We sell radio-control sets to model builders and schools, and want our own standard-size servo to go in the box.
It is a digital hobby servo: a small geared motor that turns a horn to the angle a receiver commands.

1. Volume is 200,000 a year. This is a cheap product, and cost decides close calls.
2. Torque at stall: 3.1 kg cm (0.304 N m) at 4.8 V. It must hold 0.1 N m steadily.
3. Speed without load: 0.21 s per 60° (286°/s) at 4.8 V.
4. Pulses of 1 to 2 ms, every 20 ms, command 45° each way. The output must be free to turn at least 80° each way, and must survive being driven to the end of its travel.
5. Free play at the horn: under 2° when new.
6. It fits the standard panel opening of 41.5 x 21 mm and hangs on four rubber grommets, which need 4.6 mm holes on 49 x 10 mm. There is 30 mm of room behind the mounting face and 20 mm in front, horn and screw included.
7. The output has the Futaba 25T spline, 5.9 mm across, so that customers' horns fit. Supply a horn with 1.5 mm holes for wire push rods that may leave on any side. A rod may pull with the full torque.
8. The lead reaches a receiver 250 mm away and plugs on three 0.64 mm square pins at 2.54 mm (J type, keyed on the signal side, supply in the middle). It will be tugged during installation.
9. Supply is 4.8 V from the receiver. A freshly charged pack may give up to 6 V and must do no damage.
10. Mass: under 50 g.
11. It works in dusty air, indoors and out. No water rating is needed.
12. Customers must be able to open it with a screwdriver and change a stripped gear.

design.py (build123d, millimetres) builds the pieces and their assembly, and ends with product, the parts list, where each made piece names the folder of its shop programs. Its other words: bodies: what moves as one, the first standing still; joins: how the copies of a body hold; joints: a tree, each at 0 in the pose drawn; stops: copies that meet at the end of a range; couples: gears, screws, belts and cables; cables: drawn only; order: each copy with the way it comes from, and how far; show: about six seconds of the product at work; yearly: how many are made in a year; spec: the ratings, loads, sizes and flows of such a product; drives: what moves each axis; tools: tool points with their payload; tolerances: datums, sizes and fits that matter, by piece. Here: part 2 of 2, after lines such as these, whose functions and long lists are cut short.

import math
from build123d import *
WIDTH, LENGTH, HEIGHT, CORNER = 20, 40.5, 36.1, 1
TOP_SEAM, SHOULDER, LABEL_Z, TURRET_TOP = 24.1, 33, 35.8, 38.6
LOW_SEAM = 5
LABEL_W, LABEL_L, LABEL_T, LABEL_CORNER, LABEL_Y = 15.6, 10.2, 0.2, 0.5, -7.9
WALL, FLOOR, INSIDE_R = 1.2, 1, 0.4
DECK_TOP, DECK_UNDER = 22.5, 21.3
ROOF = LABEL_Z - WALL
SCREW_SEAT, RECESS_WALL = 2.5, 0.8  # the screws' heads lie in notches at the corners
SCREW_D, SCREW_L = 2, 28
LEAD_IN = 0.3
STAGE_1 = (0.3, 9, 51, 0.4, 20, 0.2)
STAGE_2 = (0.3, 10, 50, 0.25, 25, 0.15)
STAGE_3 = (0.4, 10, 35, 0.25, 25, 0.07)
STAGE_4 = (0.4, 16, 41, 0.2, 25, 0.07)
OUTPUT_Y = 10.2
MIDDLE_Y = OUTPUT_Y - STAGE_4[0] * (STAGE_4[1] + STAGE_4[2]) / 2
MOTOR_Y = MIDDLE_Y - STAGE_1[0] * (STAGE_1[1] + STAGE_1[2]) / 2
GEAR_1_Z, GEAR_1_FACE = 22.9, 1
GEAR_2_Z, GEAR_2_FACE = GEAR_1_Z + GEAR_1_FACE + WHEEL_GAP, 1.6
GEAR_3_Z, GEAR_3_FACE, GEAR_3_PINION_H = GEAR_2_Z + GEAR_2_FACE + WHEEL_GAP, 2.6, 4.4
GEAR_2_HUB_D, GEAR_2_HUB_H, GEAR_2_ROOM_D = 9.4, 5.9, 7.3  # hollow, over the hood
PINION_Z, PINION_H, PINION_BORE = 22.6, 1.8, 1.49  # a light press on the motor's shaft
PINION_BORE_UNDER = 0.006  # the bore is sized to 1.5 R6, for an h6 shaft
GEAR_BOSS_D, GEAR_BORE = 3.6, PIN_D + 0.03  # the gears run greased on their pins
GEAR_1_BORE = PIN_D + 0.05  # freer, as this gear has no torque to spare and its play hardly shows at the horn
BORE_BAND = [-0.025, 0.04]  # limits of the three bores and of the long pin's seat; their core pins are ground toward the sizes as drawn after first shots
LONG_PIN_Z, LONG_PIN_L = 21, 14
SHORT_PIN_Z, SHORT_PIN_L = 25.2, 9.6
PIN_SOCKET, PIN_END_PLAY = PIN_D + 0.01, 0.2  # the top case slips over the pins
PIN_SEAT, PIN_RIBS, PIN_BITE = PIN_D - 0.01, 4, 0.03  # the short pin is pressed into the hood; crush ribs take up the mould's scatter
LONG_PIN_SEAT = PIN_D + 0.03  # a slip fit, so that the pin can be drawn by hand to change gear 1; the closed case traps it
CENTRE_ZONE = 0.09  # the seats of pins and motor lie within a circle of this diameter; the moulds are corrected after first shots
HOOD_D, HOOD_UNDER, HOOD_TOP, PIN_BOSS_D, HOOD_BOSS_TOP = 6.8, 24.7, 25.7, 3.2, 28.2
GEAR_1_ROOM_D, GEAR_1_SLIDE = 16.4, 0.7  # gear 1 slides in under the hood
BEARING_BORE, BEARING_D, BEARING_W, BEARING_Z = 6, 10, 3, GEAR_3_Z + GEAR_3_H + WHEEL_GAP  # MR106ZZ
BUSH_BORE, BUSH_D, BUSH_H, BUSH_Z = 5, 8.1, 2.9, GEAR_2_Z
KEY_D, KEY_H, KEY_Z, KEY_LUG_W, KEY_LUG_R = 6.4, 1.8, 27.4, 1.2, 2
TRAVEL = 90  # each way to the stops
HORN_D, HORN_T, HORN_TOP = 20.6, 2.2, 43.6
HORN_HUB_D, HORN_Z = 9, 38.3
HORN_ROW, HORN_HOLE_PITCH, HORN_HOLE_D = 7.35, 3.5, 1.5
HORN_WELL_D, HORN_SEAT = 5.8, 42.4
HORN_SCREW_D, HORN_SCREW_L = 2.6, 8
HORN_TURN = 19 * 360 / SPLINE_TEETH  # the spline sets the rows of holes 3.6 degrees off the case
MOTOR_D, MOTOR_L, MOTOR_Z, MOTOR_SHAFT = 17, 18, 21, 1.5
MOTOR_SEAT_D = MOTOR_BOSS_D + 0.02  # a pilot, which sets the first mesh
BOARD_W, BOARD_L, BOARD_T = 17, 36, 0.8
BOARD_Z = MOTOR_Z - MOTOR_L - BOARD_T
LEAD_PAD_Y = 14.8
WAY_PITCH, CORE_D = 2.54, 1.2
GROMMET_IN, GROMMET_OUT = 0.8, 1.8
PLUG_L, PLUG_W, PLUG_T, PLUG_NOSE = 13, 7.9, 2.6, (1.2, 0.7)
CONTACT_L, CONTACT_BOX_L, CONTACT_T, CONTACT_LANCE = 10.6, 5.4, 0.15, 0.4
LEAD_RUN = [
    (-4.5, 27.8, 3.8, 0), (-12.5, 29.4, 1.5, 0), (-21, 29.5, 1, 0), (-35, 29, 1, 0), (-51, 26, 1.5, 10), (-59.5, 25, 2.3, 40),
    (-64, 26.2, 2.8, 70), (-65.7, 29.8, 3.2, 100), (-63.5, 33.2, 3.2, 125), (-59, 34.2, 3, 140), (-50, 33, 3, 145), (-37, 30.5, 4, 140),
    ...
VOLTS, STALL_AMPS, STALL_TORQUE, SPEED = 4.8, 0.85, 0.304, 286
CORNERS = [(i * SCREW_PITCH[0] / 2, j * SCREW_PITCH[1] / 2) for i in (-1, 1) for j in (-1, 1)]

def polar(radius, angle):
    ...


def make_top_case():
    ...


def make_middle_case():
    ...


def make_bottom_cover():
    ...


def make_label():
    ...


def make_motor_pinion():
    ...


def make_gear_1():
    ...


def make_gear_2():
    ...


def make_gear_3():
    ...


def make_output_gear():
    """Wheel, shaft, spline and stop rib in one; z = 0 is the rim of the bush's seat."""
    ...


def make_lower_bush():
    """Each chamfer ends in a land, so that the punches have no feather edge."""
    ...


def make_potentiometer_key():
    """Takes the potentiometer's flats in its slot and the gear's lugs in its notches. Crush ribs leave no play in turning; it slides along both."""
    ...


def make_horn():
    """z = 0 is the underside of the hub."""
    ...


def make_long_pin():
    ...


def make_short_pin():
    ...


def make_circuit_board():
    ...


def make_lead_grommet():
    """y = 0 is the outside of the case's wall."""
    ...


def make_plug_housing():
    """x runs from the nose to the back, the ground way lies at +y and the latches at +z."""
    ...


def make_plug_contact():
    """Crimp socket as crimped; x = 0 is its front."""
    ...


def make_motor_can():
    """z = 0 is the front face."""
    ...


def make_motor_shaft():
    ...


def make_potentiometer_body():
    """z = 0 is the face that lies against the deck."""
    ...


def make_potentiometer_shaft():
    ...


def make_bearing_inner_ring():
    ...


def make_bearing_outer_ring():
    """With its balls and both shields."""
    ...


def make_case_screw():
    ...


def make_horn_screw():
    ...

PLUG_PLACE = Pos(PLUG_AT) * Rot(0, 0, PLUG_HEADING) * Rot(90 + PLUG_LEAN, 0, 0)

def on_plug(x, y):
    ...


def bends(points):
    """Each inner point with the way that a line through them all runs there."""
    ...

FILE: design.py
def lead_core(way, finish):
    """One core from its pad on the board, through the grommet, to its contact; way is -1 ground, 0 supply, 1 signal."""
    out, into_plug = Vector(0, 1, 0), (on_plug(0, 0) - on_plug(1, 0)).normalized()
    pad = Vector(way * WAY_PITCH, LEAD_PAD_Y, BOARD_Z + BOARD_T)
    inside = Vector(way * CORE_D, LENGTH / 2 - WALL - GROMMET_IN, LOW_SEAM)
    outside = Vector(way * CORE_D, LENGTH / 2 + GROMMET_OUT, LOW_SEAM)
    plug_back, crimp = (on_plug(x, -way * WAY_PITCH) for x in (PLUG_L, PLUG_NOSE[0] + CONTACT_L))
    black_core = [Vector(-CORE_D, outside.Y, LOW_SEAM), *(Vector(p[:3]) for p in LEAD_RUN), on_plug(PLUG_L, WAY_PITCH)]
    run = []
    for (here, along), (*_, roll) in zip(bends(black_core), LEAD_RUN):
        right = along.cross(Vector(0, 0, 1)).normalized()
        across = right * math.cos(math.radians(roll)) + along.cross(right) * math.sin(math.radians(roll))
        run.append(here + across * CORE_D * (way + 1))
    chord = (inside - pad).normalized()
    stations = [(pad, chord * 2 * chord.dot(out) - out), (inside, out), (outside, out), *bends([outside, *run, plug_back]), (plug_back, into_plug), (crimp, into_plug)]
    return {"d": CORE_D, "finish": finish, "through": [["case", list(point), list(along)] for point, along in stations]}


if __name__ == "__main__":
    case_screw, plug_contact = make_case_screw(), make_plug_contact()
    assembly = Compound(children=[
        make_middle_case(),  # Middle case-1
        make_top_case(),  # Top case-1
        make_bottom_cover(),  # Bottom cover-1
        *[Pos(x, y, SCREW_SEAT) * Rot(180, 0, 0) * case_screw for x, y in CORNERS],  # Case screw
        Pos(0, LABEL_Y, LABEL_Z - LABEL_T) * make_label(),  # Label-1
        Pos(0, MOTOR_Y, MOTOR_Z) * make_motor_can(),  # Motor-1
        Pos(0, MOTOR_Y, MOTOR_Z) * make_motor_shaft(),  # Motor shaft-1
        Pos(0, MOTOR_Y, PINION_Z) * Rot(0, 0, 90) * make_motor_pinion(),  # Motor pinion-1
        Pos(0, MIDDLE_Y, LONG_PIN_Z) * make_long_pin(),  # Long pin-1
        Pos(0, MOTOR_Y, SHORT_PIN_Z) * make_short_pin(),  # Short pin-1
        Pos(0, MIDDLE_Y, GEAR_1_Z) * make_gear_1(),  # First gear-1
        Pos(0, MOTOR_Y, GEAR_2_Z) * make_gear_2(),  # Second gear-1
        Pos(0, MIDDLE_Y, GEAR_3_Z) * make_gear_3(),  # Third gear-1
        Pos(0, OUTPUT_Y, BUSH_Z) * make_output_gear(),  # Output gear-1
        Pos(0, OUTPUT_Y, BUSH_Z) * make_lower_bush(),  # Lower bush-1
        Pos(0, OUTPUT_Y, KEY_Z) * make_potentiometer_key(),  # Potentiometer key-1
        Pos(0, OUTPUT_Y, BEARING_Z) * make_bearing_inner_ring(),  # Bearing inner ring-1
        Pos(0, OUTPUT_Y, BEARING_Z) * make_bearing_outer_ring(),  # Bearing outer ring-1
        Pos(0, OUTPUT_Y, HORN_Z) * Rot(0, 0, HORN_TURN) * make_horn(),  # Horn-1
        Pos(0, OUTPUT_Y, HORN_SEAT) * make_horn_screw(),  # Horn screw-1
        Pos(0, OUTPUT_Y, DECK_UNDER) * make_potentiometer_body(),  # Potentiometer-1
        Pos(0, OUTPUT_Y, DECK_UNDER) * make_potentiometer_shaft(),  # Potentiometer shaft-1
        Pos(0, 0, BOARD_Z) * make_circuit_board(),  # Circuit board-1
        Pos(0, LENGTH / 2, LOW_SEAM) * make_lead_grommet(),  # Lead grommet-1
        PLUG_PLACE * make_plug_housing(),  # Plug housing-1
        *[PLUG_PLACE * Pos(PLUG_NOSE[0], -way * WAY_PITCH, 0) * plug_contact for way in (-1, 0, 1)],  # Plug contact
    ])

UP, DOWN = [0, 0, 1], [0, 0, -1]
CASE_FINISH = "#45454b plastic"
MOTOR = "brushed DC motor 17 x 18, three-pole, 4.8 V, 13200 rpm free, 2.2 mN m and 0.85 A at stall"
POTENTIOMETER = "servo potentiometer 11 mm, 5k linear, 220 degrees, flatted shaft, long legs for the board"
BEARING = "ball bearing MR106ZZ 6 x 10 x 3"
CONTACTS = [f"Plug contact-{n}" for n in (1, 2, 3)]
HORN_HOLE = list(Vector(*polar(HORN_ROW, math.radians(HORN_TURN))) + Vector(0, OUTPUT_Y, HORN_TOP))
ROD_FORCE = round(1000 * STALL_TORQUE / HORN_ROW)

product = {
    "name": "Digital standard servo",
    "yearly": 200000,
    "pieces": {
        "Top case": {"folder": "top_case", "material": "PBT-GF30", "finish": CASE_FINISH},
        "Middle case": {"folder": "middle_case", "material": "PBT-GF30", "finish": CASE_FINISH},
        "Bottom cover": {"folder": "bottom_cover", "material": "PBT-GF30", "finish": CASE_FINISH},
        "Label": {"folder": "label", "material": "PET", "finish": "#d8d8dc plastic"},
        "Motor pinion": {"folder": "motor_pinion", "material": "brass C360", "finish": "brass"},
        "Long pin": {"folder": "long_pin", "material": "bearing steel 100Cr6", "finish": "steel"},
        "Short pin": {"folder": "short_pin", "material": "bearing steel 100Cr6", "finish": "steel"},
        # Unfilled acetal yields at 65 MPa. At stall one pair of teeth bends with 33, 50 and 44 MPa in stages 2 to 4; all gears run greased
        "First gear": {"folder": "first_gear", "material": "acetal (POM)", "finish": "#f0ecdc plastic"},
        "Second gear": {"folder": "second_gear", "material": "acetal (POM)", "finish": "#f0ecdc plastic"},
        "Third gear": {"folder": "third_gear", "material": "acetal (POM)", "finish": "#f0ecdc plastic"},
        "Output gear": {"folder": "output_gear", "material": "acetal (POM)", "finish": "black plastic"},
        "Lower bush": {"folder": "lower_bush", "material": "sintered bronze", "finish": "bronze"},
        "Potentiometer key": {"folder": "potentiometer_key", "material": "PA6", "finish": "#f0ecdc plastic"},
        "Horn": {"folder": "horn", "material": "PA6", "finish": CASE_FINISH},
        "Circuit board": {"folder": "circuit_board", "material": "FR4", "finish": "green plastic"},
        "Lead grommet": {"folder": "lead_grommet", "material": "rubber EPDM", "finish": "black rubber"},
        "Plug housing": {"folder": "plug_housing", "material": "PA6", "finish": CASE_FINISH},
        "Case screw": {"bought": f"TAPPING {SCREW_D}x{SCREW_L}", "finish": "zinc steel"},
        "Horn screw": {"bought": f"TAPPING {HORN_SCREW_D}x{HORN_SCREW_L}", "finish": "#77777c steel"},
        "Motor": {"bought": MOTOR, "material": "steel", "finish": "zinc steel", "grams": 13.7},
        "Motor shaft": {"bought": MOTOR, "material": "steel", "finish": "steel", "grams": 0.3},
        "Potentiometer": {"bought": POTENTIOMETER, "material": "PBT-GF30", "finish": "black plastic", "grams": 1.3},
        "Potentiometer shaft": {"bought": POTENTIOMETER, "material": "acetal (POM)", "finish": "black plastic", "grams": 0.2},
        "Bearing inner ring": {"bought": BEARING, "material": "steel", "finish": "steel", "grams": 0.25},
        "Bearing outer ring": {"bought": BEARING, "material": "steel", "finish": "steel", "grams": 0.5},
        "Plug contact": {"bought": "crimp socket contact for 0.64 square pins, 26 AWG, 3 A", "material": "phosphor bronze", "finish": "gold", "grams": 0.05},
    },
    "bodies": {
        "case": ["Middle case-1"],
        "output": ["Output gear-1", "Lower bush-1", "Potentiometer key-1", "Potentiometer shaft-1", "Bearing inner ring-1", "Horn-1", "Horn screw-1"],
        "third gear": ["Third gear-1"],
        "second gear": ["Second gear-1"],
        "first gear": ["First gear-1"],
        "rotor": ["Motor shaft-1", "Motor pinion-1"],
    },
    "joins": [
        ["Label-1", "Top case-1", "glue"],
        ["Motor-1", "Middle case-1", "press"],  # on crush ribs, and secured by a dab of neutral-cure silicone on the cradle
        ["Motor-1", "Circuit board-1", "solder"],
        ["Motor pinion-1", "Motor shaft-1", "press"],
        ["Potentiometer-1", "Middle case-1", "snap"],
        ["Potentiometer-1", "Circuit board-1", "solder"],
        ["Short pin-1", "Middle case-1", "press"],  # on crush ribs
        ["Lower bush-1", "Output gear-1", "press"],  # in a straight knurl
        ["Bearing inner ring-1", "Output gear-1", "press"],  # on crush ribs
        *[[contact, "Plug housing-1", "snap"] for contact in CONTACTS],
    ],
    "joints": [
        {"name": "output", "type": "hinge", "on": "case", "moves": "output", "at": [0, OUTPUT_Y, BEARING_Z], "axis": UP, "range": [-TRAVEL, TRAVEL]},
        {"name": "third gear", "type": "hinge", "on": "case", "moves": "third gear", "at": [0, MIDDLE_Y, GEAR_3_Z], "axis": UP},
        {"name": "second gear", "type": "hinge", "on": "case", "moves": "second gear", "at": [0, MOTOR_Y, HOOD_BOSS_TOP], "axis": UP},
        {"name": "first gear", "type": "hinge", "on": "case", "moves": "first gear", "at": [0, MIDDLE_Y, GEAR_1_Z], "axis": UP},
        {"name": "rotor", "type": "hinge", "on": "case", "moves": "rotor", "at": [0, MOTOR_Y, MOTOR_Z], "axis": UP},
    ],
    "stops": [{"joint": "output", "at": end, "between": ["Output gear-1", "Top case-1"]} for end in (-TRAVEL, TRAVEL)],
    "couples": [
        {"follows": "third gear", "drive": "output", "ratio": -STAGE_4[2] / STAGE_4[1], "between": ["Third gear-1", "Output gear-1"]},
        {"follows": "second gear", "drive": "third gear", "ratio": -STAGE_3[2] / STAGE_3[1], "between": ["Second gear-1", "Third gear-1"]},
        {"follows": "first gear", "drive": "second gear", "ratio": -STAGE_2[2] / STAGE_2[1], "between": ["First gear-1", "Second gear-1"]},
        {"follows": "rotor", "drive": "first gear", "ratio": -STAGE_1[2] / STAGE_1[1], "between": ["Motor pinion-1", "First gear-1"]},
    ],
    # 2.2 mN m, less 3% lost in lead and bridge, x 254 x 0.6 gives 0.33 N m at stall; a third of the rating may last.
    # 13200 rpm / 254 gives 312 degrees a second, 9% over the rating, for the gears' drag.
    "drives": [{"joint": "output", "by": ["Motor-1", "Motor shaft-1"], "rated": 0.1, "peak": STALL_TORQUE, "speed": SPEED, "brake": False}],
    "tools": [{"on": "Horn-1", "at": HORN_HOLE, "payload_kg": 3.1}],
    # Supply: 4.8 V from the receiver, 0.85 A at stall, by the plug (3 A) and the red and black cores (26 AWG) to J1 of the board.
    # Logic rail: 3.3 V, 5 mA, from the regulator U2 (16 V at most), which D1 and C7 carry through the motor's dips; it feeds the controller U1, the amplifier U3 and the potentiometer.
    # Motor: H-bridge Q1 to Q4 (4 A), whose diagonals U1 drives in turn, with Q5 and Q6 and a pause between; its two tabs are soldered into the board at M1.
    # Current: U1 reads the shunt RS1 (0.02 ohm), between bridge and ground, through the amplifier U3 (x 50). It holds the motor to 0.85 A and, once a stall has lasted 2 s, to 0.28 A.
    # Potentiometer: its three legs are soldered into the board at RV1, the wiper to U1's converter.
    # Command: pulses of 2.4 to 6 V on the white core, through R1 to U1; 1 to 2 ms give 45 degrees each way, 0.6 to 2.4 ms give 80, short of the stops.
    # U1 takes its firmware through the pad TP1; the firmware is no part of this design.
    # There is no brake and no stop button: the servo stops with its supply. The supply is the middle way, so a reversed plug does no harm.
    "cables": [lead_core(-1, "black plastic"), lead_core(0, "#d02c3c plastic"), lead_core(1, "white plastic")],
    "order": [
        {"put": ["Middle case-1"]},
        {"put": ["Short pin-1"], "from": UP, "travel": 10},  # while an anvil can back the hood through the motor's seat
        {"put": ["Potentiometer-1", "Potentiometer shaft-1"], "from": DOWN, "travel": 30},
        {"group": "amplifier", "steps": [
            {"put": ["Motor-1", "Motor shaft-1"]},
            {"put": ["Motor pinion-1"], "from": UP, "travel": 5},
            {"put": ["Circuit board-1"], "from": DOWN, "travel": 5},
        ]},
        # The board passes over the potentiometer's legs, which are then soldered on its open underside.
        {"put": ["@amplifier"], "from": DOWN, "travel": 25},
        {"put": ["Lead grommet-1"], "from": DOWN, "travel": 10},
        {"put": ["First gear-1"], "path": [[0, GEAR_1_SLIDE, 0], [0, 0, 10]]},
        {"put": ["Long pin-1"], "from": UP, "travel": 10},
        {"put": ["Second gear-1"], "from": UP, "travel": 12},
        {"group": "output gear", "steps": [
            {"put": ["Output gear-1"]},
            {"put": ["Potentiometer key-1"], "from": DOWN, "travel": 6},
            {"put": ["Lower bush-1"], "from": DOWN, "travel": 5},
        ]},
        {"put": ["@output gear"], "from": UP, "travel": 12},
        {"put": ["Third gear-1"], "from": UP, "travel": 16},
        {"put": ["Bearing inner ring-1", "Bearing outer ring-1"], "from": UP, "travel": 10},
        {"put": ["Top case-1"], "from": UP, "travel": 20},
        {"put": ["Bottom cover-1"], "from": DOWN, "travel": 8},
        {"put": [f"Case screw-{n}" for n in (1, 2, 3, 4)], "from": DOWN, "travel": 32},
        {"put": ["Label-1"], "from": UP, "travel": 8},
        {"put": ["Horn-1"], "from": UP, "travel": 6},
        {"put": ["Horn screw-1"], "from": UP, "travel": 12},
        {"group": "plug", "steps": [
            {"put": ["Plug housing-1"]},
            {"put": CONTACTS, "from": list(on_plug(1, 0) - on_plug(0, 0)), "travel": 14},
        ]},
        {"put": ["@plug"], "from": UP, "travel": 12},
    ],
    "show": [
        {"move": {"output": 45}, "seconds": 0.8},
        {"move": {"output": -45}, "seconds": 1.2},
        {"move": {"output": 80}, "seconds": 1.4},
        {"move": {"output": -80}, "seconds": 1.6},
        {"move": {"output": 0}, "seconds": 1},
    ],
    "tolerances": {
        "Motor pinion": {"features": [{"at": [0, 0, PINION_H / 2], "d": PINION_BORE, "size": [-PINION_BORE_UNDER, 0]}]},
        "First gear": {"features": [{"at": [0, 0, GEAR_1_FACE], "d": GEAR_1_BORE, "size": BORE_BAND}]},
        "Second gear": {"features": [{"at": [0, 0, GEAR_2_HUB_H], "d": GEAR_BORE, "size": BORE_BAND}]},
        "Third gear": {"features": [{"at": [0, 0, GEAR_3_PINION_H], "d": GEAR_BORE, "size": BORE_BAND}]},
        "Middle case": {"features": [
            {"at": [0, MIDDLE_Y, DECK_TOP], "d": LONG_PIN_SEAT, "size": BORE_BAND, "position": CENTRE_ZONE},
            *[{"at": [0, MOTOR_Y, z], "d": d, "position": CENTRE_ZONE} for z, d in ((HOOD_TOP, PIN_SEAT), (DECK_TOP - LEAD_IN, MOTOR_SEAT_D))],
        ]},
        "Top case": {"features": [{"at": [0, y, ROOF], "d": PIN_SOCKET, "position": CENTRE_ZONE} for y in (MIDDLE_Y, MOTOR_Y)]},
    },
    "spec": {
        "grams": 42,
        "volts": VOLTS,
        "watts": VOLTS * STALL_AMPS,
        "loads": [
            {"joint": "output", "newton_metres": STALL_TORQUE},
            {"on": "Horn-1", "newtons": ROD_FORCE, "way": [*polar(1, math.radians(HORN_TURN + 90)), 0], "at": HORN_HOLE},
        ],
    },
}
